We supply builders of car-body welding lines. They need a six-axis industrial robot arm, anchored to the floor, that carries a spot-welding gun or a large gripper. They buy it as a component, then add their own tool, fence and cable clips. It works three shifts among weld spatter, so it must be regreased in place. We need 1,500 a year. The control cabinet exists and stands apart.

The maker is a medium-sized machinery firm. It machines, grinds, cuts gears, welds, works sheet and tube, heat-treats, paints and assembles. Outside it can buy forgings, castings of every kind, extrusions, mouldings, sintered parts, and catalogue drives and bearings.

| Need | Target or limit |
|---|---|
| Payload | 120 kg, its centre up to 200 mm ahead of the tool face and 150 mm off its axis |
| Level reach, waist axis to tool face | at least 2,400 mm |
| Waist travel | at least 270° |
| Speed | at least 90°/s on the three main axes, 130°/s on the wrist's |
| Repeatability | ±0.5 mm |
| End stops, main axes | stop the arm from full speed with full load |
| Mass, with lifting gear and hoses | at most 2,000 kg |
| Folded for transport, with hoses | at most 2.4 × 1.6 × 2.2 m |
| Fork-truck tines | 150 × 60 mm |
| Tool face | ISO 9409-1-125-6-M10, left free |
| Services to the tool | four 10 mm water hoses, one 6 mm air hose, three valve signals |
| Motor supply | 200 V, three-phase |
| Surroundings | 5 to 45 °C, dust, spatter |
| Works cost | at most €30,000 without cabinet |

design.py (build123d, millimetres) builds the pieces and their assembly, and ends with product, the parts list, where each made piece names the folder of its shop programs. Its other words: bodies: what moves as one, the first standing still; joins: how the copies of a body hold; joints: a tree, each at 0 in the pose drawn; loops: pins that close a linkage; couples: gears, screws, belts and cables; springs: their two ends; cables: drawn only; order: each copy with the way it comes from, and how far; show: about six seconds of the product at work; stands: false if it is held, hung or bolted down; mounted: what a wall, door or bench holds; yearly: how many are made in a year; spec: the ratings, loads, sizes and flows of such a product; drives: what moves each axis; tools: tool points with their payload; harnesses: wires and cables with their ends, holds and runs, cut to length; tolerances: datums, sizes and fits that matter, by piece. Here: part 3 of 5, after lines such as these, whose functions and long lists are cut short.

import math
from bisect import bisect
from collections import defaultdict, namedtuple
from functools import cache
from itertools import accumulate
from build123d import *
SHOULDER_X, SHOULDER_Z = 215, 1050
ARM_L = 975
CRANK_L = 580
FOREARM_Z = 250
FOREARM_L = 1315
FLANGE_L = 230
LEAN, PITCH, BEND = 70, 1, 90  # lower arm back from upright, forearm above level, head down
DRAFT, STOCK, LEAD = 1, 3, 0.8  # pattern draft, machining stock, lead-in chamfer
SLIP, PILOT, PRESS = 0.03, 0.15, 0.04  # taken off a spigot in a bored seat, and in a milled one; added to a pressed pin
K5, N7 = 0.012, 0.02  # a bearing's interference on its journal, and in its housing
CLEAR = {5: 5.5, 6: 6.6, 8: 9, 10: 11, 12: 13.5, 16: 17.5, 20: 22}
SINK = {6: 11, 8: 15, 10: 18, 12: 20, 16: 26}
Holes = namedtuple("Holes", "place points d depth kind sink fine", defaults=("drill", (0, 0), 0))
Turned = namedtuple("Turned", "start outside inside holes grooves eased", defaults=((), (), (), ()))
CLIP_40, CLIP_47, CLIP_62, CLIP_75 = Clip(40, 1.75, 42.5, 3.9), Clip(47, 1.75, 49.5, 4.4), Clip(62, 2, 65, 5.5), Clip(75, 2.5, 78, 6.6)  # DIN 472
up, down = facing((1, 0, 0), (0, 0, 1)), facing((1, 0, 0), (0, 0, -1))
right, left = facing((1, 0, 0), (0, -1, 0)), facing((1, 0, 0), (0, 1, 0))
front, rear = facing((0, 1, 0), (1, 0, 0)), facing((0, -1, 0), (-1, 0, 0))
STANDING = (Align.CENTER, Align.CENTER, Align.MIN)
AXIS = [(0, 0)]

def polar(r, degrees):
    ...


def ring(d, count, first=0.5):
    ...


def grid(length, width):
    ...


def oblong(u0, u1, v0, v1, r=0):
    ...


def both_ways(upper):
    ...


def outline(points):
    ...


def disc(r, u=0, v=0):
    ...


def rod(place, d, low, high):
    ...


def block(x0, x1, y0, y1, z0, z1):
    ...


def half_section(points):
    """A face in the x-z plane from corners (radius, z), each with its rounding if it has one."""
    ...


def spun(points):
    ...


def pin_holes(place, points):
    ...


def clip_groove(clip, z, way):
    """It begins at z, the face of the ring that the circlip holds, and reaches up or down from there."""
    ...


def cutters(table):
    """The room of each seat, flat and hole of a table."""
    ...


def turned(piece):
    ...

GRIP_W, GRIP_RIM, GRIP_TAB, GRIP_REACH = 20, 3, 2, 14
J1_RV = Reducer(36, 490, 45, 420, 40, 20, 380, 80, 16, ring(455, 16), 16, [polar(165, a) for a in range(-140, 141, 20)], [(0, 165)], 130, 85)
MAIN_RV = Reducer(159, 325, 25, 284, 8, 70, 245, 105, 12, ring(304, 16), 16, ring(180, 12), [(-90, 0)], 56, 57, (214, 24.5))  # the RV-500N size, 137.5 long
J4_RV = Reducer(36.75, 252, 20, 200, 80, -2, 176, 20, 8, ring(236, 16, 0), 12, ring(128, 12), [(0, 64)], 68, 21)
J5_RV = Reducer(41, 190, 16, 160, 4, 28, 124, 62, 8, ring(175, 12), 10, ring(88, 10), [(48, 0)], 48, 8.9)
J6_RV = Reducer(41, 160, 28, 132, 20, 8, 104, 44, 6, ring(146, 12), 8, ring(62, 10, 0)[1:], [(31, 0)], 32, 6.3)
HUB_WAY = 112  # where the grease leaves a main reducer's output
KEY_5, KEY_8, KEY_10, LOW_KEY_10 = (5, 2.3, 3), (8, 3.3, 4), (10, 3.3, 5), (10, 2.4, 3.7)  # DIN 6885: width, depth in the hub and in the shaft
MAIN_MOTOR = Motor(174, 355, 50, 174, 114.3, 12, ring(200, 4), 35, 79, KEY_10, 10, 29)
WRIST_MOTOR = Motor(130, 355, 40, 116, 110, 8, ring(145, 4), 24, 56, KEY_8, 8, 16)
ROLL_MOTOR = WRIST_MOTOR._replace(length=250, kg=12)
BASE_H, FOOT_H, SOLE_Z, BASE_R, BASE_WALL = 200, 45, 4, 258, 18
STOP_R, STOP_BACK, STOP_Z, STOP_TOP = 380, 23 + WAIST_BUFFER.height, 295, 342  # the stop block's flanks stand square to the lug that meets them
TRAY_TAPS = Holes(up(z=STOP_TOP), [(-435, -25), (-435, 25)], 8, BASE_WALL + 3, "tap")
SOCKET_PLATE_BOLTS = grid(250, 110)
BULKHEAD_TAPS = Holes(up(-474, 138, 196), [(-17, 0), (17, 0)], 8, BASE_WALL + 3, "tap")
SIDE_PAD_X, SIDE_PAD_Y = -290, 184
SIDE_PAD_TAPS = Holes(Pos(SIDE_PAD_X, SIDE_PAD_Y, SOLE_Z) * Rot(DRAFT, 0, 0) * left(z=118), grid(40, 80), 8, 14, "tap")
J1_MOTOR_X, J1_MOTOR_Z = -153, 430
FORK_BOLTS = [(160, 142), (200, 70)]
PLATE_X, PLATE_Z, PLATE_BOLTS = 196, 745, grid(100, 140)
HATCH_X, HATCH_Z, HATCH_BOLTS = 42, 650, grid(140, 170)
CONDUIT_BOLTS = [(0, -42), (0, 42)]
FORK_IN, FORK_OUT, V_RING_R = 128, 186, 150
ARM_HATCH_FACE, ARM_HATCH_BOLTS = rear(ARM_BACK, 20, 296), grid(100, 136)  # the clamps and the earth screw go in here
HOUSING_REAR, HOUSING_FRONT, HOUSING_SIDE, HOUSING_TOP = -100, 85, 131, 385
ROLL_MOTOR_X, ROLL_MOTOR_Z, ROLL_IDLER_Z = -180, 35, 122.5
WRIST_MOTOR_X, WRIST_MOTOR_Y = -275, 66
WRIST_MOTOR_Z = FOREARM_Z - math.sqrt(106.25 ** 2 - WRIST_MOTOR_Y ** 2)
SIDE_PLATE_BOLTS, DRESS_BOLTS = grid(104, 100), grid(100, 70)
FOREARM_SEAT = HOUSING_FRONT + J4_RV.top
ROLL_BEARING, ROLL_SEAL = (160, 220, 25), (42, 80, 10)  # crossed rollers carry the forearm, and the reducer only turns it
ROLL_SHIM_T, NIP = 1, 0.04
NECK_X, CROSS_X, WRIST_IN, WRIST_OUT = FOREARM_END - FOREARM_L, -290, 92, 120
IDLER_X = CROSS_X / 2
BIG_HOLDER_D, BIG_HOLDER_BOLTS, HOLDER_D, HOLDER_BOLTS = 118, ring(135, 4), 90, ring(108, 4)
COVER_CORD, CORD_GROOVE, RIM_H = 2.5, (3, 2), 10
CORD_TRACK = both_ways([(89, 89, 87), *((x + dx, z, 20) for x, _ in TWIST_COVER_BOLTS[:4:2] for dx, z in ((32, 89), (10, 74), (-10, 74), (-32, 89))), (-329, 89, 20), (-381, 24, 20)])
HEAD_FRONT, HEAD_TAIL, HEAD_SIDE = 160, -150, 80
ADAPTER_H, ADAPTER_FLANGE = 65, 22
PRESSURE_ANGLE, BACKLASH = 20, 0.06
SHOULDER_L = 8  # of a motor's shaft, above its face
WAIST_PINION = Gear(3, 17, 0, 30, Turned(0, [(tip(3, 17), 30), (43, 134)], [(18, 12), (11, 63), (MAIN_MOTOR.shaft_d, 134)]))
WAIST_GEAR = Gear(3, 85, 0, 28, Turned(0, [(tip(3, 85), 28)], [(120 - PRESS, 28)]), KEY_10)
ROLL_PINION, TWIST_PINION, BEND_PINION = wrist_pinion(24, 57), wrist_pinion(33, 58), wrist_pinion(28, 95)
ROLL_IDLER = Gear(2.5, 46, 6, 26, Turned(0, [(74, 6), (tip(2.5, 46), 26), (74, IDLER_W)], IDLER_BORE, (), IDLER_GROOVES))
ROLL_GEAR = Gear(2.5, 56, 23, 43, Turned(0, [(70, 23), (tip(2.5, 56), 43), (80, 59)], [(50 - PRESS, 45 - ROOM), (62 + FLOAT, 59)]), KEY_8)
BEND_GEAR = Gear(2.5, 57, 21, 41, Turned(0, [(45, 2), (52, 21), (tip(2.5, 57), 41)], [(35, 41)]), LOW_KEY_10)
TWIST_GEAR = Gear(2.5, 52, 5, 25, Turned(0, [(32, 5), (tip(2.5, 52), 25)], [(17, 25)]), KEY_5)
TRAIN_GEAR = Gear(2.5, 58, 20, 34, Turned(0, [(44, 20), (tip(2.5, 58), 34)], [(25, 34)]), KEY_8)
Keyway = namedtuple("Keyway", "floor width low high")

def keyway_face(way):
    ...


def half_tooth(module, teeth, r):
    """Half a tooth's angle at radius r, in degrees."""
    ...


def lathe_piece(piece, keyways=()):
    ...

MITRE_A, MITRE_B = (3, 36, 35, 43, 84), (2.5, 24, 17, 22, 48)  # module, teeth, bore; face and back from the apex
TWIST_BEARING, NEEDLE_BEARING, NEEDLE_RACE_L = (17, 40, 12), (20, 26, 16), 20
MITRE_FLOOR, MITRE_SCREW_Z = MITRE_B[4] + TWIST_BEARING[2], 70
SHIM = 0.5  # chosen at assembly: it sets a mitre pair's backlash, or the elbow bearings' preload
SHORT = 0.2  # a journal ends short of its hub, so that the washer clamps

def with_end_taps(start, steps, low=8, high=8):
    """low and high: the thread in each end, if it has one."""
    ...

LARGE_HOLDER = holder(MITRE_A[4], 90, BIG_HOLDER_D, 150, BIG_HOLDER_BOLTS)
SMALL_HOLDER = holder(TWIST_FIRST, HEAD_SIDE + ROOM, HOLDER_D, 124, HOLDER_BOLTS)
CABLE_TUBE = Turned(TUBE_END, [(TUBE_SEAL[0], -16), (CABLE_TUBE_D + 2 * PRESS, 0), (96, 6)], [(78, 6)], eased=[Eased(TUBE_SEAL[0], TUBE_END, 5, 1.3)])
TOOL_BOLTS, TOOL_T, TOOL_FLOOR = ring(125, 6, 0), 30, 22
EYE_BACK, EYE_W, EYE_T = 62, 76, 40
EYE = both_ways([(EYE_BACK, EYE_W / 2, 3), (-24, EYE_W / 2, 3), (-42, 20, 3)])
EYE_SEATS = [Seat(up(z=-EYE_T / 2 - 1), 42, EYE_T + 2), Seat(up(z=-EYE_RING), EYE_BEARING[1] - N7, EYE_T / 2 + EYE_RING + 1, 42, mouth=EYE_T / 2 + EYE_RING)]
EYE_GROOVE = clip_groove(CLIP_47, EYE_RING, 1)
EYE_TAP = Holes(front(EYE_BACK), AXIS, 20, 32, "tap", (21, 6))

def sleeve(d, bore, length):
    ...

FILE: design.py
def make_balancer_eye():
    with BuildPart() as eye:
        extrude(outline(EYE), EYE_T / 2, both=True)
        for cut in (*cutters([*EYE_SEATS, EYE_TAP]), rod(up(), *EYE_GROOVE[:3])):
            add(cut, mode=Mode.SUBTRACT)
    return eye.part


# ---------------------------------------------------------------- plates, fork pockets and dress brackets
# shape: an outline, or a diameter; holes: (diameter, points); taps: holes that are drilled and tapped after cutting.
Plate = namedtuple("Plate", "thickness shape holes windows taps", defaults=((), (), ()))
SOCKET_SPOTS, SOCKET_BOLTS = (-54, 54), grid(70, 62)
BATTERY_Z, GROMMET_Z, BATTERY_BOLTS = -24, 46, [(0, -36), (0, 36)]
BATTERY_BRIDGE = Pos(31, -17, -112)  # a sunk tie bridge in the box's side
HOSE_TILT = 40
DRESS_CLAMP, VALVE_AT, VALVE_BOLTS, RAIL_Y = (-55, -135), (60, 88), [(-95, 0), (95, 0)], -62
SOCKET_PLATE = Plate(5, oblong(-138, 138, -68, 68, 8), [(CLEAR[8], SOCKET_PLATE_BOLTS)], [oblong(x - 40, x + 40, -24, 24, 3) for x in SOCKET_SPOTS])
SOCKET_TAPS = Holes(up(z=SOCKET_PLATE.thickness), [(x + u, v) for x in SOCKET_SPOTS for u, v in SOCKET_BOLTS], 5, 8, "tap")
HATCH = Plate(3, oblong(-84, 84, -99, 99, 10), [(CLEAR[8], HATCH_BOLTS)])
ARM_HATCH = Plate(3, oblong(-58, 58, -80, 80, 10), [(CLEAR[6], ARM_HATCH_BOLTS)])
ROLL_SHIM = Plate(ROLL_SHIM_T, 180, [(ROLL_BEARING[0] + 0.5, AXIS)])
LARGE_SHIM, SMALL_SHIM = (Plate(SHIM, size.outside[-1][0], [(d + 1, AXIS), (CLEAR[6], size.holes[0].points)])
                          for size, d in ((LARGE_HOLDER, BIG_HOLDER_D), (SMALL_HOLDER, HOLDER_D)))
WATER_TAPS, AIR_TAP = Holes(up(z=8), [(0, 60 + 32 * k) for k in range(4)], 14, 12, "tap", fine=1.5), Holes(up(z=8), [(0, 188)], 10, 11, "tap", fine=1)
BULKHEAD = Plate(8, oblong(-28, 28, -14, 208, 8), [(CLEAR[8], BULKHEAD_TAPS.points)], taps=[WATER_TAPS, AIR_TAP])
BATTERY_PLATE = Plate(5, oblong(-62, 62, -82, 82, 10), [(CLEAR[8], PLATE_BOLTS), (35, [(0, -GROMMET_Z)])], [oblong(-36, 36, -BATTERY_Z - 30, -BATTERY_Z + 30, 3)])
BATTERY_TAPS = Holes(up(0, -BATTERY_Z, BATTERY_PLATE.thickness), BATTERY_BOLTS, 5, 8, "tap")
SOCKET_PLATE, BATTERY_PLATE = SOCKET_PLATE._replace(taps=[SOCKET_TAPS]), BATTERY_PLATE._replace(taps=[BATTERY_TAPS])
HOSE_PLATE = Plate(8, BATTERY_PLATE.shape, [(CLEAR[8], PLATE_BOLTS)], taps=[Holes(up(12, 24, 8) * Rot(0, 0, HOSE_TILT), CONDUIT_BOLTS, 8, 11, "tap")])
SIDE_PLATE = Plate(8, oblong(-64, 64, -62, 62, 8), [(CLEAR[8], SIDE_PLATE_BOLTS)],
                   taps=[Holes(up(z=8) * Rot(0, 0, -25), CONDUIT_BOLTS, 8, 11, "tap"), Holes(up(z=8), grid(60, 84), 6, 11, "tap")])
DRESS_PLATE = Plate(8, oblong(-95, 170, -195, 128, 12), [(CLEAR[8], DRESS_BOLTS)],
                    taps=[Holes(up(*DRESS_CLAMP, 8), CONDUIT_BOLTS, 8, 11, "tap"), Holes(up(*VALVE_AT, 8), VALVE_BOLTS, 8, 11, "tap")])

# The fork pocket's frame lies on the shoulder's axis, in the plane of its pads.
# The pocket reaches 0.3 m behind the robot's centre of gravity, as far as tines of 1200 go
POCKET, POCKET_L, POCKET_X, POCKET_OUT, POCKET_Z = (200, 100, 6), 890, -215, 205, 122
BRACKET_T, FOOT_T, GUSSET_X, GUSSET_H = 12, 15, 134, 80
FORK_FOOT = Plate(FOOT_T, [(176, 44, 8), (228, 44, 8), (228, 126, 8), (150, 206, 8), (118, 206, 8), (118, 102, 8)], [(CLEAR[16], FORK_BOLTS)])
FORK_DECK = Plate(BRACKET_T, [(-222, 0, 0), (-122, 0, 0), (-122, 150, 30), (122, 150, 30), (122, 0, 0), (222, 0, 0), (222, 290, 10), (-222, 290, 10)])
FORK_GUSSET = Plate(BRACKET_T, oblong(0, POCKET_OUT - FOOT_T, 0, GUSSET_H))
STAND, STAND_L, STAND_X, STAND_Y = (200, 150, 6), 230, -176, -400
JUNCTION_BOLTS = grid(170, 140)
STAND_TAPS = Holes(up(z=STAND[1] / 2), JUNCTION_BOLTS, 6, 8, "tap")
STAND_TAB = Plate(8, oblong(-45, 45, STAND_Y + STAND[0] / 2 + 205, 18), [(CLEAR[8], [(-25, 0), (25, 0)])])
RAIL_D, RAIL_WALL, RAIL_BEND = 22, 3, 60
RAIL = [(-645, 125), (-645, 0), (705, 0), (705, 190)]
# A bent strip that begins at x = start. Its legs are straight lengths, each with the bend that follows it.
Strip = namedtuple("Strip", "thickness width radius start legs holes")
HOSE_ARM_BOLTS = [(x, y) for x in (93, 117) for y in (-16, 16)]
HOSE_ARM = Strip(8, 110, 12, 82, [(70, 45), (50, 80), (90, 0)], HOSE_ARM_BOLTS)
# The hose arm hangs on a slit collar round the flange's rim, so the tool face is free
COLLAR_BORE, COLLAR_D, COLLAR_T, COLLAR_Z, COLLAR_LUG, COLLAR_END, COLLAR_SLIT = 160.2, 188, 15, 2, 28, 128, 1.5


def open_round(d, gap):
    """Corners of a circle that is open toward +x, from y = gap round to y = -gap."""
    first = math.degrees(math.asin(2 * gap / d))
    half = (180 - first) / 4
    bows = [(*polar(d / 2 / math.cos(math.radians(half)), first + k * half), d / 2) for k in (1, 3, 5, 7)]
    return [(*polar(d / 2, first), 0), *bows, (*polar(d / 2, -first), 0)]


PINCH_SCREW = Holes(left(105, COLLAR_LUG, COLLAR_T / 2), AXIS, CLEAR[8], COLLAR_LUG - 1)
HOSE_COLLAR = Plate(COLLAR_T, [*open_round(COLLAR_D, COLLAR_LUG), (COLLAR_END, -COLLAR_LUG, 3), (COLLAR_END, -COLLAR_SLIT, 0),
                               *open_round(COLLAR_BORE, COLLAR_SLIT)[::-1], (COLLAR_END, COLLAR_SLIT, 0), (COLLAR_END, COLLAR_LUG, 3)],
                    taps=[Holes(down(), HOSE_ARM_BOLTS, 8, 18, "tap"), Holes(PINCH_SCREW.place, AXIS, 8, 48, "tap"), PINCH_SCREW])


def flat_plate(plate):
    with BuildPart() as part:
        with BuildSketch():
            add(outline(plate.shape) if isinstance(plate.shape, list) else disc(plate.shape / 2))
            for window in plate.windows:
                add(outline(window), mode=Mode.SUBTRACT)
            for d, points in plate.holes:
                with Locations(*points):
                    Circle(d / 2, mode=Mode.SUBTRACT)
        extrude(amount=plate.thickness)
        if plate.taps:
            add(cutters(plate.taps), mode=Mode.SUBTRACT)
    return part.part


def make_socket_plate():
    return flat_plate(SOCKET_PLATE)


def make_hatch():
    return flat_plate(HATCH)


def make_arm_hatch():
    return flat_plate(ARM_HATCH)


def make_large_shim():
    return flat_plate(LARGE_SHIM)


def make_small_shim():
    return flat_plate(SMALL_SHIM)


def make_roll_shim():
    return flat_plate(ROLL_SHIM)


def make_bulkhead():
    return flat_plate(BULKHEAD)


def make_hose_collar():
    return flat_plate(HOSE_COLLAR)


def make_battery_plate():
    return flat_plate(BATTERY_PLATE)


def make_hose_plate():
    return flat_plate(HOSE_PLATE)


def make_side_plate():
    return flat_plate(SIDE_PLATE)


def make_dress_plate():
    return flat_plate(DRESS_PLATE)


def make_fork_foot():
    return flat_plate(FORK_FOOT)


def make_fork_deck():
    return flat_plate(FORK_DECK)


def make_fork_gusset():
    return flat_plate(FORK_GUSSET)


def make_stand_tab():
    return flat_plate(STAND_TAB)


def box_tube(size, length, holes=()):
    width, height, wall = size
    with BuildPart() as tube:
        with BuildSketch(Plane.YZ):
            RectangleRounded(width, height, 2 * wall)
            RectangleRounded(width - 2 * wall, height - 2 * wall, wall, mode=Mode.SUBTRACT)
        extrude(amount=length / 2, both=True)
        if holes:
            add(cutters(holes), mode=Mode.SUBTRACT)
    return tube.part


def make_fork_pocket():
    return box_tube(POCKET, POCKET_L)


def make_box_stand():
    return box_tube(STAND, STAND_L, [STAND_TAPS])


def make_hose_rail():
    with BuildPart() as rail:
        with BuildLine(Plane.XZ):
            FilletPolyline(*RAIL, radius=RAIL_BEND)
        with BuildSketch(Plane((RAIL[0][0], 0, RAIL[0][1]))):
            Circle(RAIL_D / 2)
            Circle(RAIL_D / 2 - RAIL_WALL, mode=Mode.SUBTRACT)
        sweep()
    return rail.part


def strip_legs(strip):
    """Where each straight starts, on its underside."""
    legs = [Pos(strip.start, 0, 0)]
    for length, angle in strip.legs[:-1]:
        legs.append(legs[-1] * Pos(length, 0, strip.radius + strip.thickness) * Rot(0, -angle, 0) * Pos(0, 0, -strip.radius - strip.thickness))
    return legs


def bent_strip(strip, taps=()):
    cross = front() * outline(oblong(-strip.width / 2, strip.width / 2, 0, strip.thickness))
    with BuildPart() as part:
        for leg, (length, angle) in zip(strip_legs(strip), strip.legs):
            extrude(leg * cross, length)
            if angle:
                revolve(leg * Pos(length, 0, 0) * cross, Axis((leg * Pos(length, 0, strip.radius + strip.thickness)).position, (0, -1, 0)), angle)
        if strip.holes:
            add(cutters([Holes(down(), strip.holes, CLEAR[8], strip.thickness + 1), *taps]), mode=Mode.SUBTRACT)
    return part.part


HOSE_ARM_TAPS = Holes(strip_legs(HOSE_ARM)[-1] * down(45), CONDUIT_BOLTS, 8, 11, "tap")


def make_hose_arm():
    return bent_strip(HOSE_ARM, [HOSE_ARM_TAPS])


# The hoses' loop for J1 slides on a fenced tray on the left, which roofs the stop lug's track and the buffer.
# The tray lies on the stop block, and on a stay from the base's side pad
TRAY_SPACER, TRAY_T, TRAY_R, TRAY_FRONT, TRAY_SIDE, FENCE_H = 15, 3, 305, 150, 700, 54
TRAY_Z, TRAY_CLAMP = STOP_TOP + TRAY_SPACER, (SIDE_PAD_X, 590)
TRAY_BOW = [(*polar(TRAY_R / math.cos(math.radians(20 * bool(r))), angle), r) for angle, r in ((70, 0), (90, TRAY_R), (130, TRAY_R), (170, TRAY_R), (190, 0))]
TRAY_FLOOR = [(TRAY_FRONT, TRAY_BOW[0][1], 0), *TRAY_BOW, (-455, TRAY_BOW[-1][1], 15), (-455, 130, 60), (-335, 430, 100), (-335, TRAY_SIDE, 0)]
TRAY = Plate(TRAY_T, [*TRAY_FLOOR, (TRAY_FRONT, TRAY_SIDE, 0)], [(CLEAR[8], TRAY_TAPS.points + [(TRAY_CLAMP[0], TRAY_CLAMP[1] + y) for _, y in CONDUIT_BOLTS])])
FENCES = [(Pos(-92, TRAY_SIDE) * Rot(0, 0, 90), 470), (Pos(TRAY_FRONT, 540), 306)]  # the middle of each one's foot, and its length
STAY_FOOT, STAY_SLOPE = SIDE_PAD_TAPS.place * Rot(0, 0, -90), 26


def tray_stay(slant):
    return Strip(8, 70, 12, -55, [(120, 90 + DRAFT - STAY_SLOPE), (slant, STAY_SLOPE), (170, 0)], [(v, u) for u, v in SIDE_PAD_TAPS.points])


TRAY_STAY = tray_stay((TRAY_Z - (STAY_FOOT * strip_legs(tray_stay(0))[-1]).position.Z) / math.sin(math.radians(STAY_SLOPE)))
STAY_TAPS = Holes(STAY_FOOT.inverse() * up(*TRAY_CLAMP, TRAY_Z), CONDUIT_BOLTS, 8, 11, "tap")


def make_hose_tray():
    with BuildPart() as tray:
        add(flat_plate(TRAY))
        add([place * bent_strip(Strip(TRAY_T, length, TRAY_T, -10, [(10, 90), (FENCE_H, 0)], ())) for place, length in FENCES])
    return tray.part


def make_tray_stay():
    return bent_strip(TRAY_STAY, [STAY_TAPS])


# ---------------------------------------------------------------- bought parts
PLAY = 0.04  # between the parts of a unit that turn on each other
HEADS = {5: (8.5, 4), 6: (10, 5), 8: (13, 6), 10: (16, 8), 12: (18, 10), 16: (24, 14)}
WASHERS = {8: (16, 8.4, 1.6), 10: (20, 10.5, 2)}  # ISO 7089, 300 HV


def clear(d, points, z):
    return Holes(up(z=z), points, CLEAR[d], z)


def make_screw(d, length):
    head, key = HEADS[d]
    with BuildPart() as screw:
        revolve(half_section([(0, -length), (d / 2 - 0.6, -length), (d / 2, 0.6 - length), (d / 2, 0), (head / 2, 0), (head / 2, 0.9 * d), (head / 2 - 0.09 * d, d), (0, d)]), Axis.Z)
        with BuildSketch(Plane.XY.offset(d)):
            RegularPolygon(key / 2, 6, major_radius=False)
        extrude(amount=-0.55 * d, mode=Mode.SUBTRACT)
    return screw.part


def make_m20_nut(flats_h, height):
    with BuildPart() as nut:
        with BuildSketch():
            RegularPolygon(15, 6, major_radius=False)
        extrude(amount=flats_h)
        Cylinder(13, height, align=STANDING)
        Hole(10)
    return nut.part


def make_slotted_nut(d, bore, width):
    with BuildPart() as nut:
        add(sleeve(d, bore, width))
        with PolarLocations(d / 2, 4):
            Box(5, 6, 2 * width, mode=Mode.SUBTRACT)
    return nut.part


def revolved(points):
    with BuildPart() as part:
        revolve(half_section(points), Axis.Z)
    return part.part


def make_race(size, index, count=2):
    bore, d, width = size[:3]
    inset = (width - size[-1]) / 2 if index else 0  # a fourth size is the width of a narrower outer ring

    def wall(k, gap):
        r, ridge = bore / 2 + (d - bore) / 2 * (k / count if k in (0, count) else 0.4 + 0.15 * (k - 1)), (d - bore) / 16
        return [(r, 0), (r, width)] if k in (0, count) else [(r + gap, 0), (r + gap, 0.3 * width), (r + gap + ridge, width / 2), (r + gap, 0.7 * width), (r + gap, width)]

    return revolved([(r, min(max(z, inset), width - inset)) for r, z in wall(index, PLAY) + wall(index + 1, 0)[::-1]])


def make_needle_cup():
    bore, d, width = NEEDLE_BEARING
    return revolved(oblong(bore / 2 + PLAY, d / 2, (NEEDLE_RACE_L - width) / 2, (NEEDLE_RACE_L + width) / 2, 0.6))


def make_bush(bore, d, length, flange_d, flange):
    return revolved([(bore / 2, flange - length), (d / 2, flange - length), (d / 2, 0), (flange_d / 2, 0), (flange_d / 2, flange), (bore / 2, flange)])


def lip_seal(bore, d, low, width):
    """The lip is drawn free: the shaft presses it back."""
    r, lip, high = bore / 2, bore / 2 - 0.85, low + width
    return revolved([(d / 2, low), (d / 2, high), (r + 1, high), (lip, low + 2), (lip, low + 1), (r + 2, low + 1), (r + 2.5, high - 2), (d / 2 - 2, high - 2), (d / 2 - 2, low)])


def make_hub_seal():
    """A V-ring, as stretched onto the arm's hub; its lip presses on the crank."""
    return revolved([(V_RING_R + r, z) for r, z in ((0, 0), (4, 0), (4, 3.4), (1.6, 4.2), (6.5, 7.6), (5.8, 8.8), (0, 5))])


def make_circlip(clip):
    r, lug = clip.groove / 2, 1.3 * clip.width
    with BuildPart() as circlip:
        with BuildSketch():
            Circle(r)
            Circle(r - 0.8 * clip.width, mode=Mode.SUBTRACT)
            with Locations((r - lug / 2, 0)):
                Rectangle(lug, 18)
            Circle(r, mode=Mode.INTERSECT)
            with Locations((r, 0)):
                Rectangle(r, 7, mode=Mode.SUBTRACT)
            with Locations((r - 0.62 * lug, -6), (r - 0.62 * lug, 6)):
                Circle(1.25, mode=Mode.SUBTRACT)
        extrude(amount=clip.thickness)
    return circlip.part


def make_set_screw(d, length):
    with BuildPart() as screw:
        add(rod(up(), d, -length, 0))
        with BuildSketch():
            RegularPolygon(d / 4, 6, major_radius=False)
        extrude(amount=-2, mode=Mode.SUBTRACT)
    return screw.part


# Where a spigot or a round dowel already locates a piece, the pin that clocks it is a diamond pin, so the distance between the two may stray by 0.2 each way
DIAMOND_PINS = {8: (24, 1.2), 12: (36, 1.8)}  # length, and width of the two lands
DIAMOND_FLANK, DIAMOND_PLAY, DIAMOND_PRESS = 30, 0.06, 0.02  # the shank is p6, in an H7 hole


def make_diamond_pin(d):
    """The lower half is the round shank. The head's lands face y, and it is relieved along x."""
    (length, land), r = DIAMOND_PINS[d], d / 2
    waist = land / 2 + r * math.tan(math.radians(DIAMOND_FLANK))
    with BuildPart() as pin:
        revolve(turned(Turned(0, [(d + DIAMOND_PRESS, length / 2), (d - DIAMOND_PLAY, length)])), Axis.Z)
        with BuildSketch(Plane.XY.offset(length / 2)):
            Circle(d)
            add(outline(both_ways([(waist, 0.2, 0), (land / 2, r, 0), (-land / 2, r, 0), (-waist, 0.2, 0)])), mode=Mode.SUBTRACT)
        extrude(amount=length / 2, mode=Mode.SUBTRACT)
    return pin.part


def make_key(width, height, length):
    with BuildPart() as key:
        extrude(outline(oblong(-width / 2, width / 2, -length / 2, length / 2, width / 2)), height)
    return key.part


def fitted_key(d, key, low, high):
    return Solid.extrude(keyway_face(Keyway(d / 2 - 3, key[0], low + key[0] / 2, high - key[0] / 2)), (key[1] + 2.7, 0, 0))


MITRE_TAP = Holes(front(MITRE_A[2] / 2 + 9, 0, MITRE_SCREW_Z), AXIS, 6, 8, "tap")

def make_mitre_gear(size, key):
    """A straight mitre gear with its apex at the origin."""
    module, teeth, bore, face, back = size
    r, slant = module * teeth / 2, math.sqrt(0.5)

    def on_cone(height, share=1):
        return share * (r + height * slant), share * (r - height * slant)

    toe = face / on_cone(-1.4 * module)[1]
    heights = [module * h for h in (-1.25, -0.6, 0, 0.55, 1.1)]
    spread = [180 / teeth - half_tooth(module, teeth / slant, r / slant + h) / slant + math.degrees(BACKLASH / 2 / r) for h in heights]
    flanks = list(zip(heights, spread)) + [(h, -a) for h, a in zip(heights, spread)][::-1]
    gap = Solid.make_loft([Wire.make_polygon([(on_cone(h, s)[0], on_cone(h, s)[0] * math.radians(a), on_cone(h, s)[1]) for h, a in flanks]) for s in (toe - 0.05, 1.05)], True)
    with BuildPart() as gear:
        heel = on_cone(-2.2 * module)
        hub, neck = bore / 2 + 9, bore / 2 + 4.5
        revolve(half_section([(bore / 2, face), on_cone(-1.4 * module, toe), on_cone(module, toe), on_cone(module), heel, (hub, heel[1]), (hub, back - 8), (neck, back - 5),
                              (neck, back), (bore / 2, back)]), Axis.Z)
        add([Rot(0, 0, 360 * (k + 0.5) / teeth) * gap for k in range(teeth)], mode=Mode.SUBTRACT)
        add(block(0, bore / 2 + key[1], -key[0] / 2, key[0] / 2, MITRE_FLOOR if size is MITRE_A else 0, 100), mode=Mode.SUBTRACT)
        if size is MITRE_A:
            for cut in (rod(up(), TWIST_BEARING[1] - N7, 0, MITRE_FLOOR), rod(up(), *clip_groove(CLIP_40, MITRE_B[4], -1)[:3]), *cutters([MITRE_TAP])):
                add(cut, mode=Mode.SUBTRACT)
    return gear.part


DRAW_SCREW_Z = 66  # a main reducer's input gear is drawn onto the shoulder of its motor's shaft, and has no other stop
# Each reducer's input shaft, and its key: diameter, size, from, to
INPUTS = {"J1": (J1_RV, Turned(-20, [(129.9, 20), (140, 30), (129.9, 88), (120, 116)], [(92, 116)]), (120, KEY_10, 90, 114)),
          "Main": (MAIN_RV, Turned(SHOULDER_L - ADAPTER_H, [(55, 90)], [(MAIN_MOTOR.shaft_d, 16), (CLEAR[10], DRAW_SCREW_Z), (SINK[10], 90)]), None),
          "J4": (J4_RV, Turned(-228, [(50, -185), (60, -167), (67.9, -34), (76, -26), (67.9, 14)], [(42, 14)]), (50, KEY_8, -224, -190)),
          "J5": (J5_RV, with_end_taps(SHORT - 24, [(25, 10), (47.9, 30), (56, 36), (47.9, 52)], high=0), (25, KEY_8, -20, 6)),
          "J6": (J6_RV, with_end_taps(SHORT - 138, [(17, -112), (25, -82), (31.9, 10), (40, 16), (31.9, 30)], 6, 0), (17, KEY_5, -134, -116))}
SEAL_W, SPIGOT_FIT = 7, 0.9995  # a reducer's spigots are so much of their bores
O_RING, O_GROOVE = (355, 4), 3.1  # in J1's output face, outside its screws


def is_faced(rv):
    """J1 and J6 have sunk case screws and a tapped output; the others are screwed through from behind."""
    return rv in (J1_RV, J6_RV)


def case_holes(rv):
    return Holes(up(z=rv.flange), rv.bolts, CLEAR[rv.bolt], rv.flange + 1, sink=(SINK[rv.bolt], rv.bolt + 1) if is_faced(rv) else (0, 0))


def carrier_holes(rv):
    if is_faced(rv):
        return Holes(up(z=rv.top), rv.out_bolts, rv.out_bolt, 2 * rv.out_bolt, "tap")
    back = rv.back + rv.tail[1]
    return Holes(down(z=-back), rv.out_bolts, CLEAR[rv.out_bolt], back + rv.top + 1, sink=(SINK[rv.out_bolt], round(1.4 * rv.out_bolt)))


def main_bearing(rv, gap):
    r, low, high = SPIGOT_FIT * rv.out_d / 2 + gap, 8 - rv.back - gap, rv.flange + rv.nose - 12 + gap
    return [(r, -rv.back), (r, low), (r + 6, low), (r + 6, high), (r, high)]


def make_reducer_case(name):
    rv = INPUTS[name][0]
    spigot, top, seal = SPIGOT_FIT * rv.spigot / 2, rv.flange + rv.nose, rv.out_d / 2 + SEAL_W
    inner = main_bearing(rv, PLAY)
    with BuildPart() as case:
        revolve(half_section([(spigot - LEAD, -rv.back), (spigot, LEAD - rv.back), (spigot, 0), (rv.d / 2, 0), (rv.d / 2, rv.flange), (spigot, rv.flange), (spigot, top - LEAD),
                              (spigot - LEAD, top), (seal, top), (seal, top - SEAL_W), (inner[0][0], top - SEAL_W), *inner[::-1]]), Axis.Z)
        add(cutters([case_holes(rv)]), mode=Mode.SUBTRACT)
    return case.part


def make_reducer_seal(name):
    rv = INPUTS[name][0]
    return lip_seal(rv.out_d, rv.out_d + 2 * SEAL_W, rv.flange + rv.nose - SEAL_W, SEAL_W)


def make_reducer_carrier(name):
    rv, shaft, _ = INPUTS[name]
    outer, bore = main_bearing(rv, 0), rv.bore / 2
    with BuildPart() as carrier:
        revolve(half_section([*outer, (outer[0][0], rv.top - LEAD), (outer[0][0] - LEAD, rv.top), (bore, rv.top), (bore, -rv.back)]), Axis.Z)
        if rv is MAIN_RV:
            revolve(half_section(oblong(bore, rv.tail[0] / 2, -rv.back - rv.tail[1], -rv.back)), Axis.Z)
            add(rod(up(HUB_WAY), 8, -rv.back - rv.tail[1], rv.top), mode=Mode.SUBTRACT)
        else:
            k = shaft.outside.index(max(shaft.outside))
            add(rod(up(), shaft.outside[k][0] + 2 * PLAY, shaft.outside[k - 1][1] - PLAY, shaft.outside[k][1] + PLAY), mode=Mode.SUBTRACT)
        if rv is J1_RV:
            revolve(half_section(oblong(O_RING[0] / 2 - 1.4, O_RING[0] / 2 + O_RING[1], rv.top - O_GROOVE, rv.top + 1)), Axis.Z, mode=Mode.SUBTRACT)
        add(cutters([carrier_holes(rv), pin_holes(up(z=rv.top), rv.pins)]), mode=Mode.SUBTRACT)
    return carrier.part


def make_reducer_input(name):
    _, shaft, key = INPUTS[name]
    with BuildPart() as part:
        add(lathe_piece(shaft))
        if key:
            add(fitted_key(*key))
        else:
            add(block(0, MAIN_MOTOR.shaft_d / 2 + KEY_10[1], -5, 5, shaft.start, 10), mode=Mode.SUBTRACT)
    return part.part


MOTORS = {"Main": MAIN_MOTOR, "Roll": ROLL_MOTOR, "Wrist": WRIST_MOTOR}
MOTOR_FLANGE, CAP_RIM, END_BELL = 18, 6, 56
Plug = namedtuple("Plug", "thread d height reach")
ANGLE_PLUGS = {"Power plug": Plug(40, 48, 50, 60), "Angle plug": Plug(23, 36, 46, 48)}


def motor_inside(motor):
    """The back of the frame, the radius of its bore, and the radius of the journals"""
    return motor.cap - motor.length, 0.43 * motor.frame, motor.shaft_d / 2 + 4


def motor_sockets(motor):
    """The mouths of the power and the coder socket."""
    back, side = motor.cap - motor.length, motor.frame / 2
    return [right(x, -side - 12, back + 26) for x in (-24, 28)] if motor is MAIN_MOTOR else [up(x, -side - 17, back + 36) for x in (-14, 14)]


def cap_circle(motor):
    return motor.cap_d / math.cos(math.pi / 8) - 10


def cap_screws(motor):
    return ring(cap_circle(motor), 8)[::2]


def make_motor_frame(name):
    motor = MOTORS[name]
    (back, bore, journal), side = motor_inside(motor), motor.frame / 2
    with BuildPart() as frame:
        with BuildSketch():
            RectangleRounded(motor.frame, motor.frame, 12)
        extrude(amount=-MOTOR_FLANGE)
        with BuildSketch():
            RegularPolygon(side - 0.5, 8, major_radius=False, rotation=22.5)
        extrude(amount=back)
        with BuildSketch(Plane.XY.offset(-END_BELL), Plane.XY.offset(back + END_BELL)):  # the seams of the end bells
            Circle(motor.frame)
            RegularPolygon(side - 1.3, 8, major_radius=False, rotation=22.5, mode=Mode.SUBTRACT)
        extrude(amount=1, mode=Mode.SUBTRACT)
        for x, y in ring(motor.frame + 16, 4)[:2]:  # the tie bolts' pockets
            add(rod(up(x, y), 28, back + 8, back + 36), mode=Mode.SUBTRACT)
        for x, y in cap_screws(motor):
            add(down(x, y, back) * spun([(0, 0), (2, 0), (2, CAP_RIM), (3.5, CAP_RIM), (3.5, CAP_RIM + 4, 1), (0, CAP_RIM + 4)]))
        Cylinder((motor.spigot - SLIP) / 2, 4, align=STANDING)
        for mouth, plug in zip(motor_sockets(motor), ANGLE_PLUGS.values()):
            r = plug.d / 2
            add(mouth * (block(-r, r, -r, r, -30, 0) if motor is MAIN_MOTOR else block(-13, 13, -13, 19, -30, 0)))
            if motor is MAIN_MOTOR:
                add(rod(mouth, plug.thread, -10, 0), mode=Mode.SUBTRACT)
        revolve(half_section([(0, 5), (journal + PLAY, 5), (journal + PLAY, -6), (journal + 14, -6), (journal + 14, -24), (journal + 8, -24), (journal + 8, -28), (bore, -28),
                              (bore, back + 12), (journal + PLAY, back + 12), (journal + PLAY, back), (0, back)]), Axis.Z, mode=Mode.SUBTRACT)
        with Locations(*motor.bolts):
            Cylinder(CLEAR[motor.bolt] / 2, 2 * MOTOR_FLANGE, mode=Mode.SUBTRACT)
    return frame.part


def make_motor_stator(name):
    back, bore, _ = motor_inside(MOTORS[name])
    return revolved(oblong(0.6 * bore + 1, bore, back + 70, -32, 6))


def make_motor_bearing(name):
    journal = motor_inside(MOTORS[name])[2]
    return revolved(oblong(journal - 2 + PLAY, journal + 14 - PLAY, PLAY - 24, -6 - PLAY))


def make_motor_brake(name):
    back, bore, journal = motor_inside(MOTORS[name])
    return revolved([(journal + 3, back + 12), (bore, back + 12), (bore, back + 60), (journal + 3, back + 60), (journal + 3, back + 52.2), (0.8 * bore + 1, back + 52.2),
                     (0.8 * bore + 1, back + 45.8), (journal + 3, back + 45.8)])


def make_motor_rotor(name):
    """Shaft, magnets, brake disc and the coder's disc."""
    motor = MOTORS[name]
    back, bore, journal = motor_inside(motor)
    steps = [(56, back - 10), (2 * journal, back + 46), (1.6 * bore, back + 52), (2 * journal, back + 85), (1.2 * bore, -45), (2 * journal, -24), (2 * journal - 4, -6),
             (2 * journal, SHOULDER_L), (motor.shaft_d, motor.shaft_l)]
    with BuildPart() as rotor:
        add(lathe_piece(Turned(back - 12, steps, (), [shaft_tap(motor)])))
        add(fitted_key(motor.shaft_d, motor.key, 14, motor.shaft_l - 14))
    return rotor.part


def shaft_tap(motor):
    return Holes(up(z=motor.shaft_l), AXIS, motor.end_screw, 22, "tap")


def make_motor_coder(name):
    """The coder's board, on its ring behind the disc."""
    back = motor_inside(MOTORS[name])[0]
    with BuildPart() as coder:
        revolve(half_section([(34, back), (38, back), (38, back - 17), (0, back - 17), (0, back - 15), (34, back - 15)]), Axis.Z)
        with Locations((-12, 0, back - 18), (14, 8, back - 18)):
            Box(14, 14, 3)
    return coder.part


def make_motor_cap(name):
    """Eight-sided, with a flute in each corner and a rim for its screws."""
    motor = MOTORS[name]
    r, back = motor.cap_d / 2, motor_inside(motor)[0]
    with BuildPart() as cap:
        with BuildSketch(Plane.XY.offset(back)):
            RegularPolygon(r - 3, 8, major_radius=False, rotation=22.5)
            with Locations(*ring(cap_circle(motor) + 2, 8)):
                Circle(5.5, mode=Mode.SUBTRACT)
        extrude(amount=-motor.cap)
        fillet(cap.edges().group_by(Axis.Z)[0], 2.5)
        with BuildSketch(Plane.XY.offset(back)):
            RegularPolygon(r, 8, major_radius=False, rotation=22.5)
            with Locations(*cap_screws(motor)):
                Circle(2.2, mode=Mode.SUBTRACT)
        extrude(amount=-CAP_RIM)
        add(rod(up(), motor.cap_d - 16, 4 - motor.length, 0), mode=Mode.SUBTRACT)
    return cap.part


def make_angle_plug(name):
    thread, d, height, reach = ANGLE_PLUGS[name]
    r = d / 2 - 3
    with BuildPart() as plug:
        revolve(half_section([(0, -9), (thread / 2, -9), (thread / 2, 0), (d / 2, 0), (d / 2, 20), (r, 20), (r, height + r, 12), (0, height + r)]), Axis.Z)
        add(rod(front(z=height), d - 12, 0, reach))
    return plug.part


def make_buffer(d, height, stud, cap):
    top = [(d / 2 - 1, height - cap), (d / 2, height - cap), (d / 2, height, 1), (0, height)] if cap else [(d / 2 - 1, height, 4), (0, height)]
    return revolved([(0, -18), (stud / 2, -18), (stud / 2, 0), (d / 2, 0), *top])


def make_harness_clamp(d):
    """It stands on its screw's seat."""
    loop = front(0, -d / 2 - GRIP_REACH, d / 2 + GRIP_RIM)
    with BuildPart() as clamp:
        extrude(outline(oblong(-GRIP_W / 2, GRIP_W / 2, -d / 2 - GRIP_REACH - 3, GRIP_W / 2, 2)), GRIP_TAB)
        add(rod(loop, d + 2 * GRIP_RIM - 0.4, -GRIP_W / 2, GRIP_W / 2))
        add([rod(loop, d, -GRIP_W, GRIP_W), rod(up(), 8.4, 0, GRIP_TAB)], mode=Mode.SUBTRACT)
    return clamp.part


def make_cover_o_ring():
    track = outline(CORD_TRACK).outer_wire()
    with BuildPart() as cord:
        with BuildSketch(Plane(track @ 0, z_dir=track % 0)):
            Circle(COVER_CORD / 2)
        sweep(path=track)
    return cord.part


def make_eye_bolt():
    with BuildPart() as bolt:
        revolve(half_section([(0, -30), (10, -30), (10, 0), (20, 0), (20, 6), (5, 14), (0, 14)]), Axis.Z)
        with Locations(right(z=35)):
            Torus(28, 8)
    return bolt.part


def make_grease_nipple():
    with BuildPart() as nipple:
        revolve(half_section([(0, -5.5), (3, -5.5), (3, 3), (2.4, 5), (3.2, 7), (3.2, 8), (1.6, 10.5), (0, 10.5)]), Axis.Z)
        with BuildSketch():
            RegularPolygon(3.5, 6, major_radius=False)
        extrude(amount=3)
    return nipple.part


def make_grease_plug():
    with BuildPart() as plug:
        revolve(half_section([(0, -8), (4.3, -8), (5, -7.3), (5, -0.5), (4.5, 0), (0, 0)]), Axis.Z)
        with BuildSketch():
            RegularPolygon(2.5, 6, major_radius=False)
        extrude(amount=-4, mode=Mode.SUBTRACT)
    return plug.part


UNION_H = 30


def make_union(d, barb):
    """A hose tail to each side of a plate."""
    r = barb / 2
    tail = [(r + dr, z + dz) for z in (12, 18, 24) for dr, dz in ((-0.5, 0), (0.5, 0))] + [(r - 0.5, UNION_H), (r - 1.5, UNION_H)]
    with BuildPart() as union:
        revolve(half_section([(d / 2, -10), (d / 2, 6), (r - 0.5, 6), *tail, *((u, -4 - z) for u, z in tail[::-1]), (r - 0.5, -10)]), Axis.Z)
        with BuildSketch():
            RegularPolygon(d / 2 + 2.5, 6, major_radius=False)
            Circle(d / 2 - 1, mode=Mode.SUBTRACT)
        extrude(amount=6)
    return union.part


def make_base_socket():
    with BuildPart() as socket:
        extrude(outline(oblong(-46, 46, -38, 38, 5)), 4)
        extrude(Pos(0, 0, -14) * outline(oblong(-39, 39, -23, 23, 4)), 44)
        add([block(-35, 35, -19, 19, 14, 31), *cutters([clear(5, SOCKET_BOLTS, 4)])], mode=Mode.SUBTRACT)
    return socket.part


def make_battery_box():
    with BuildPart() as box:
        extrude(outline(oblong(-42, 42, -43, 43, 8)), 10)
        extrude(Pos(0, 0, -130) * outline(oblong(-35, 35, -29, 29, 4)), 148)
        add(cutters([clear(5, BATTERY_BOLTS, 10)]), mode=Mode.SUBTRACT)
        add(BATTERY_BRIDGE * (block(-10, 5, -13, 13, -8, 8) - rod(up(), 7, -8, 8)), mode=Mode.SUBTRACT)
    return box.part


def make_edge_guard():
    """It keeps the twisting harness off the cable tube's steel ends."""
    r = CABLE_TUBE.inside[0][0] / 2
    return revolved([(r - 3, -16, 1), (r, -16), (r, 0), (r + 2, 0), (r + 2, 5, 1), (r - 3, 5, 3.5)])


def make_grommet():
    return revolved([(14, -2), (18.8, -2), (18.8, 0), (17.5, 0), (17.5, 5), (20, 5), (20, 8, 2), (14, 8)])


CONDUIT_D, HOSE_D, AIR_D, CLAMP_H = 56, 18, 8, 42
HOSE_SPOTS = grid(HOSE_D + 2, HOSE_D + 2)
CLAMP_SCREWS = Holes(up(z=2 * CLAMP_H), CONDUIT_BOLTS, CLEAR[8], 90, sink=(SINK[8], 11.5))


def make_conduit_clamp(ways=((CONDUIT_D + 1, AXIS),)):
    """ways: the diameter and the places of what it holds."""
    with BuildPart() as clamp:
        extrude(front() * outline(oblong(-54, 54, 0, 2 * CLAMP_H, 8)), 22, both=True)
        add(rod(front(z=CLAMP_H), 76, -36, 36))
        add([*(rod(front(0, u, CLAMP_H + v), d, -40, 40) for d, points in ways for u, v in points), *cutters([CLAMP_SCREWS])], mode=Mode.SUBTRACT)
    return clamp.part


def make_valve_unit():
    with BuildPart() as unit:
        add([block(-108, 108, -35, 35, 0, 10), block(-80, 80, -33, 33, 10, 85)])
        with Locations((0, 0, 85)), GridLocations(52, 0, 3, 1):
            Box(40, 50, 45, align=STANDING)
            Cylinder(16, 90, align=STANDING)
        add(cutters([clear(8, VALVE_BOLTS, 10)]), mode=Mode.SUBTRACT)
    return unit.part


JUNCTION_H = 118
JUNCTION_SCREWS = Holes(up(z=JUNCTION_H), JUNCTION_BOLTS, CLEAR[6], JUNCTION_H + 1, sink=(SINK[6], 7))


def make_junction_box():
    with BuildPart() as box:
        extrude(outline(oblong(-100, 100, -88, 88, 10)), JUNCTION_H - 22)
        extrude(Pos(0, 0, JUNCTION_H - 22) * outline(oblong(-102, 102, -90, 90, 12)), 22)
        fillet(box.edges().group_by(Axis.Z)[-1], 4)
        add([block(-76, 76, -84, 84, 4, JUNCTION_H - 4), *cutters([JUNCTION_SCREWS])], mode=Mode.SUBTRACT)
    return box.part


# ---------------------------------------------------------------- where everything goes, in the order of assembly
PLACES, BODIES = defaultdict(list), defaultdict(list, base=[])
ORDER, JOINS, JOINTS, COUPLES, LOOPS, SPRINGS = [], [], [], [], [], []
X, Y, Z = Vector(1, 0, 0), Vector(0, 1, 0), Vector(0, 0, 1)
END_WASHERS = {26: 6, 34: 8, 39: 8, 44: 8}  # diameter, and screw

SHOULDER = Pos(SHOULDER_X, 0, SHOULDER_Z)
LOWER_ARM, CRANK = SHOULDER * Rot(0, -LEAN, 0), SHOULDER * Rot(0, -PITCH, 0)
ELBOW = LOWER_ARM * Pos(0, 0, ARM_L) * Rot(0, LEAN - PITCH, 0)
LINK = CRANK * Pos(-CRANK_L, 0, 0) * Rot(0, PITCH - LEAN, 0)
FOREARM = ELBOW * Pos(0, 0, FOREARM_Z)
WRIST = FOREARM * Pos(FOREARM_L, 0, 0)
WRIST_HEAD = WRIST * Rot(0, BEND, 0)
FLANGE = WRIST_HEAD * front(FLANGE_L - TOOL_T)


def at(place, x=0, y=0, z=0):
    return [round(v, 4) for v in (place * Pos(x, y, z)).position]


def along(place, way=Z):
    return (place * Pos(way)).position - place.position


def lift(z):
    return Pos(0, 0, z)


def step(steps, names, way, travel):
    steps.append({"put": names, "from": list(way), "travel": travel} if steps else {"put": names})


def copy_of(piece, body, place):
    PLACES[piece].append(place)
    BODIES[body].append(f"{piece}-{len(PLACES[piece])}")
    return BODIES[body][-1]


def fit(steps, piece, body, place, way=Z, travel=80, pressed=None):
    """One copy, which comes from way in its own frame."""
    # Pressed keys, dowels, bushes, seals and the bearings on reducer shafts grip by their sold tolerance, and are drawn at nominal size
    name = copy_of(piece, body, place)
    step(steps, [name], along(place, way), travel)
    if pressed:
        JOINS.append([name, pressed, "press"])
    return name


def fit_group(steps, name, group, way, travel):
    steps.append({"group": name, "steps": group})
    step(steps, ["@" + name], way, travel)


def screw(steps, body, place, holes, length, aside=None):
    """A screw in each hole. Where something stands over them, aside gives the side from which each is brought to its hole."""
    d = next(size for size, hole in CLEAR.items() if hole == holes.d)
    seat = place * holes.place * lift(-holes.sink[1])
    names = [copy_of(f"Screw M{d}x{length}", body, seat * Pos(*point)) for point in holes.points]
    if aside:
        steps += [{"put": [name], "path": [list(along(seat) * (length + holes.sink[1] + 5)), list(along(seat, Vector(*aside(*point)).normalized()) * 700)]} for name, point in zip(names, holes.points)]
    else:
        step(steps, names, along(seat), length + 5)


def screw_on_washers(steps, body, place, holes, length, aside=None):
    d = next(size for size, hole in CLEAR.items() if hole == holes.d)
    seat = holes.place * lift(-holes.sink[1])
    for point in holes.points:
        washer = copy_of(f"Washer M{d}", body, place * seat * Pos(*point))
        steps.append({"put": [washer], "path": [list(along(place * seat) * 6), list(along(place * seat, Vector(*(aside or outward)(*point)).normalized()) * 200)]})
    screw(steps, body, place, holes._replace(place=seat * lift(WASHERS[d][2]), sink=(0, 0)), length, aside)


def outward(x, y):
    return x, y


def fit_bearing(steps, name, bodies, place, way=Z, travel=70, seats=(None, None)):
    rings = [copy_of(f"{name} {part}", body, place) for part, body in zip(("inner ring", "outer ring", "cage"), bodies)]
    step(steps, rings, along(place, way), travel)
    JOINS.extend([race, seat, "press"] for race, seat in zip(rings, seats) if seat)
    return rings


def fit_reducer(steps, name, bodies, place, way, travel):
    case, carrier, shaft = bodies
    parts = [copy_of(f"{name} reducer {part}", body, place) for part, body in (("case", case), ("carrier", carrier), ("input", shaft), ("seal", case))]
    step(steps, [part for part in parts if not part.startswith("Main reducer input")], along(place, way), travel)  # that one comes with its motor
    return parts


def fit_motor(steps, name, body, rotor, place, turned_to=None, cage=None):
    bodies = {"rotor": rotor, "bearing": cage or rotor}
    parts = [copy_of(f"{name} motor {part}", bodies.get(part, body), turned_to if turned_to is not None and part == "rotor" else place)
             for part in ("frame", "rotor", "stator", "bearing", "brake", "coder", "cap")]
    step(steps, parts, along(place, -Z), 120)
    return parts[:2]


def screw_motor(steps, body, motor, place):
    screw(steps, body, place * down(), clear(motor.bolt, motor.bolts, MOTOR_FLANGE), 40 if motor is MAIN_MOTOR else 30)


def close_end(steps, body, place, washer_d, length=16):
    fit(steps, f"End washer {washer_d}", body, place, travel=30)
    screw(steps, body, place, clear(END_WASHERS[washer_d], AXIS, 3), length)


def fit_clip(steps, clip, body, place):
    fit(steps, f"Circlip {clip.bore}", body, place, travel=40)


def fit_plugs(steps, body, place, holes):
    for point in holes.points:
        fit(steps, "Grease plug", body, place * holes.place * Pos(*point, -holes.sink[1]), travel=20)


def fit_diamond_pin(steps, d, body, face, point, into, pilot=(0, 0)):
    """It is pressed in with its relief toward the pilot: the spigot, bearing or dowel that locates the piece."""
    heading = math.degrees(math.atan2(point[1] - pilot[1], point[0] - pilot[0]))
    fit(steps, f"Diamond pin {d}", body, face * Pos(*point, -DIAMOND_PINS[d][0] / 2) * Rot(0, 0, heading), travel=30, pressed=into)


def fit_pin_pair(steps, d, body, face, points, into):
    pilot, other = points
    fit(steps, {8: "Small dowel", 12: "Dowel"}[d], body, face * Pos(*pilot, -DIAMOND_PINS[d][0] / 2), travel=30, pressed=into)
    fit_diamond_pin(steps, d, body, face, other, into, pilot)


def fit_key(steps, body, place, way, shaft, end=1):
    """It is brought along the shaft from that end, and pressed in."""
    key = copy_of(f"Key {way.width}", body, place * front(way.floor, 0, (way.low + way.high) / 2))
    steps.append({"put": [key], "path": [list(along(place, X) * 4.5), list(along(place) * 90 * end)]})
    JOINS.append([key, shaft, "press"])


def hinge(name, on, moves, place, **more):
    JOINTS.append({"name": name, "type": "hinge", "on": on, "moves": moves, "at": at(place), "axis": list(along(place)), **more})


def reduce(name, joint, ratio, parts):
    COUPLES.append({"follows": name, "drive": joint, "ratio": ratio, "between": [parts[2], parts[1]], "unit": True})


def meshed(driver, driver_teeth, place, teeth):
    """The place turned about its z until a gap meets the driver's tooth, and its turns for one of the driver's."""
    angles = [math.degrees(math.atan2(*at(a.inverse() * b, z=50)[1::-1])) for a, b in ((driver, place), (place, driver))]
    runs = [along(p, Vector(*polar(1, a + 90))) for p, a in zip((driver, place), angles)]
    sense = math.copysign(1, runs[0].dot(runs[1]))
    turn = (angles[1] - sense * (angles[0] * driver_teeth + 180) / teeth) % (360 / teeth)
    return place * Rot(0, 0, turn), sense * driver_teeth / teeth


def gear_train(name, place, stages):
    """From a reducer's input back to its motor. A stage: body, what carries it, its axis, the driver's teeth and its own, and the two gears."""
    places = {name: place}
    for body, on, axis, driver_teeth, teeth, gears in stages:
        places[body], ratio = meshed(places[name], driver_teeth, axis, teeth)
        hinge(body, on, body, axis)
        COUPLES.append({"follows": body, "drive": name, "ratio": ratio, "between": gears[::-1]})
        name = body
    return places


def share(cage, on, place, joint, stage, between):
    ratio = next(couple["ratio"] for couple in COUPLES if couple["follows"] == stage)
    hinge(cage, on, cage, place)
    COUPLES.append({"follows": cage, "drive": joint, "ratio": -ratio, "between": between})


# The six axes, and the parallelogram. Ranges count from the transport pose. Buffers stand past both ends of J1 and J2 and past J3's upper end;
# two more keep the parallelogram off its dead centres, and so end J3's way down.
# The controller limits J3 by J2, and keeps the tool and its hose arm off turret and wrist; "after" names one J2 for J3's whole range
hinge("J1", "base", "turret", up(z=BASE_H), range=[-150, 150])
hinge("J2", "turret", "lower arm", SHOULDER * left(), range=[0, 140])
hinge("J3", "turret", "crank", SHOULDER * left(), range=[-23, 112], after={"J2": 114})
hinge("elbow pivot", "lower arm", "elbow", ELBOW * left())
hinge("link pivot", "crank", "link", LINK * left())
hinge("J4", "elbow", "forearm", FOREARM * front(FOREARM_SEAT), range=[-300, 300])
hinge("J5", "forearm", "head", WRIST * left(), range=[-125 - BEND, 125 - BEND])
hinge("J6", "head", "flange", WRIST_HEAD * front(FLANGE_L), range=[-360, 360])
LOOPS.append({"between": ["link", "elbow"], "at": at(ELBOW, -CRANK_L), "axis": list(Y)})

J1_AT, J4_AT = up(z=BASE_H), FOREARM * front(HOUSING_FRONT)
J5_AT, J6_AT = WRIST * left(y=-WRIST_OUT - J5_RV.flange), WRIST_HEAD * front(HEAD_FRONT)
J1_MOTOR = down(J1_MOTOR_X, 0, J1_MOTOR_Z) * Rot(0, 0, 180)
J4_MOTOR = ELBOW * front(ROLL_MOTOR_X, 0, ROLL_MOTOR_Z) * Rot(0, 0, -90)
J5_MOTOR, J6_MOTOR = (ELBOW * front(WRIST_MOTOR_X, side * WRIST_MOTOR_Y, WRIST_MOTOR_Z) for side in (-1, 1))
TRAIN = TRAIN_GEAR.teeth

hinge("J1 input", "turret", "J1 input", J1_AT)
hinge("J4 input", "elbow", "J4 input", J4_AT)
hinge("J5 input", "forearm", "J5 input", J5_AT)
hinge("J6 input", "J6 input cage", "J6 input", J6_AT)
TURNS = {**gear_train("J1 input", J1_AT, [("J1 rotor", "turret", J1_MOTOR, WAIST_GEAR.teeth, WAIST_PINION.teeth, ["Waist gear-1", "Waist pinion-1"])]),
         **gear_train("J4 input", J4_AT, [
             ("J4 idler", "elbow", ELBOW * rear(HOUSING_REAR, 0, ROLL_IDLER_Z), ROLL_GEAR.teeth, ROLL_IDLER.teeth, ["Roll gear-1", "Roll idler-1"]),
             ("J4 rotor", "elbow", J4_MOTOR, ROLL_IDLER.teeth, ROLL_PINION.teeth, ["Roll idler-1", "Roll pinion-1"])]),
         **gear_train("J5 input", J5_AT, [
             ("J5 idler", "forearm", WRIST * right(IDLER_X, -WRIST_OUT), TRAIN, TRAIN, ["Train gear-4", "Train idler-1"]),
             ("J5 cross shaft", "forearm", WRIST * right(CROSS_X), TRAIN, TRAIN, ["Train idler-1", "Train gear-1"]),
             ("J5 shaft", "forearm", WRIST * rear(CROSS_X), MITRE_A[1], MITRE_A[1], ["Large mitre gear-2", "Large mitre gear-1"]),
             ("J5 rotor", "J5 rotor cage", J5_MOTOR, BEND_GEAR.teeth, BEND_PINION.teeth, ["Bend gear-1", "Bend pinion-1"])]),
         **gear_train("J6 input", WRIST_HEAD * front(), [
             ("J6 axle", "forearm", WRIST * left(), MITRE_B[1], MITRE_B[1], ["Small mitre gear-2", "Small mitre gear-4"]),
             ("J6 idler", "forearm", WRIST * left(IDLER_X, WRIST_OUT), TRAIN, TRAIN, ["Train gear-3", "Train idler-2"]),
             ("J6 cross shaft", "forearm", WRIST * left(CROSS_X), TRAIN, TRAIN, ["Train idler-2", "Train gear-2"]),
             ("J6 shaft", "forearm", WRIST * rear(CROSS_X), MITRE_B[1], MITRE_B[1], ["Small mitre gear-3", "Small mitre gear-1"]),
             ("J6 rotor", "J6 rotor cage", J6_MOTOR, TWIST_GEAR.teeth, TWIST_PINION.teeth, ["Twist gear-1", "Twist pinion-1"])])}
share("J5 rotor cage", "elbow", J5_MOTOR, "J4", "J5 rotor", ["Bend pinion-1", "Bend gear-1"])
share("J6 rotor cage", "elbow", J6_MOTOR, "J4", "J6 rotor", ["Twist pinion-1", "Twist gear-1"])
share("J6 input cage", "head", J6_AT, "J5", "J6 axle", ["Small mitre gear-2", "Small mitre gear-4"])
DRIVEN_BY = {}
LOCK_WASHER_T = 0.7
EARTHS, GRIPS = {}, {}


def fit_earth(steps, name, body, place, path):
    """A screw for an earth lug, on a serrated washer that bites into the bare casting."""
    for piece, z in (("Earth lock washer", 0), ("Screw M6x16", LOCK_WASHER_T)):
        steps.append({"put": [copy_of(piece, body, place * lift(z))], "path": path})
    EARTHS[name] = BODIES[body][-1], place * lift(LOCK_WASHER_T)


def fit_grip(steps, name, body, frame, grip, *path):
    """path: the way out for the clamp and its screw, in their link's frame."""
    seat, moves = frame * grip.tap.place, [list(along(frame, Vector(move))) for move in path]
    clamp = copy_of(f"Harness clamp {grip.d}", body, seat)
    steps.append({"put": [clamp], "path": moves})
    steps.append({"put": [copy_of("Screw M8x20", body, seat * lift(GRIP_TAB))], "path": [list(along(seat) * 22), *moves]})
    GRIPS[name] = {"by": clamp, "at": at(frame * grip.place), "along": list(along(frame * grip.place, X)), "after": clamp}
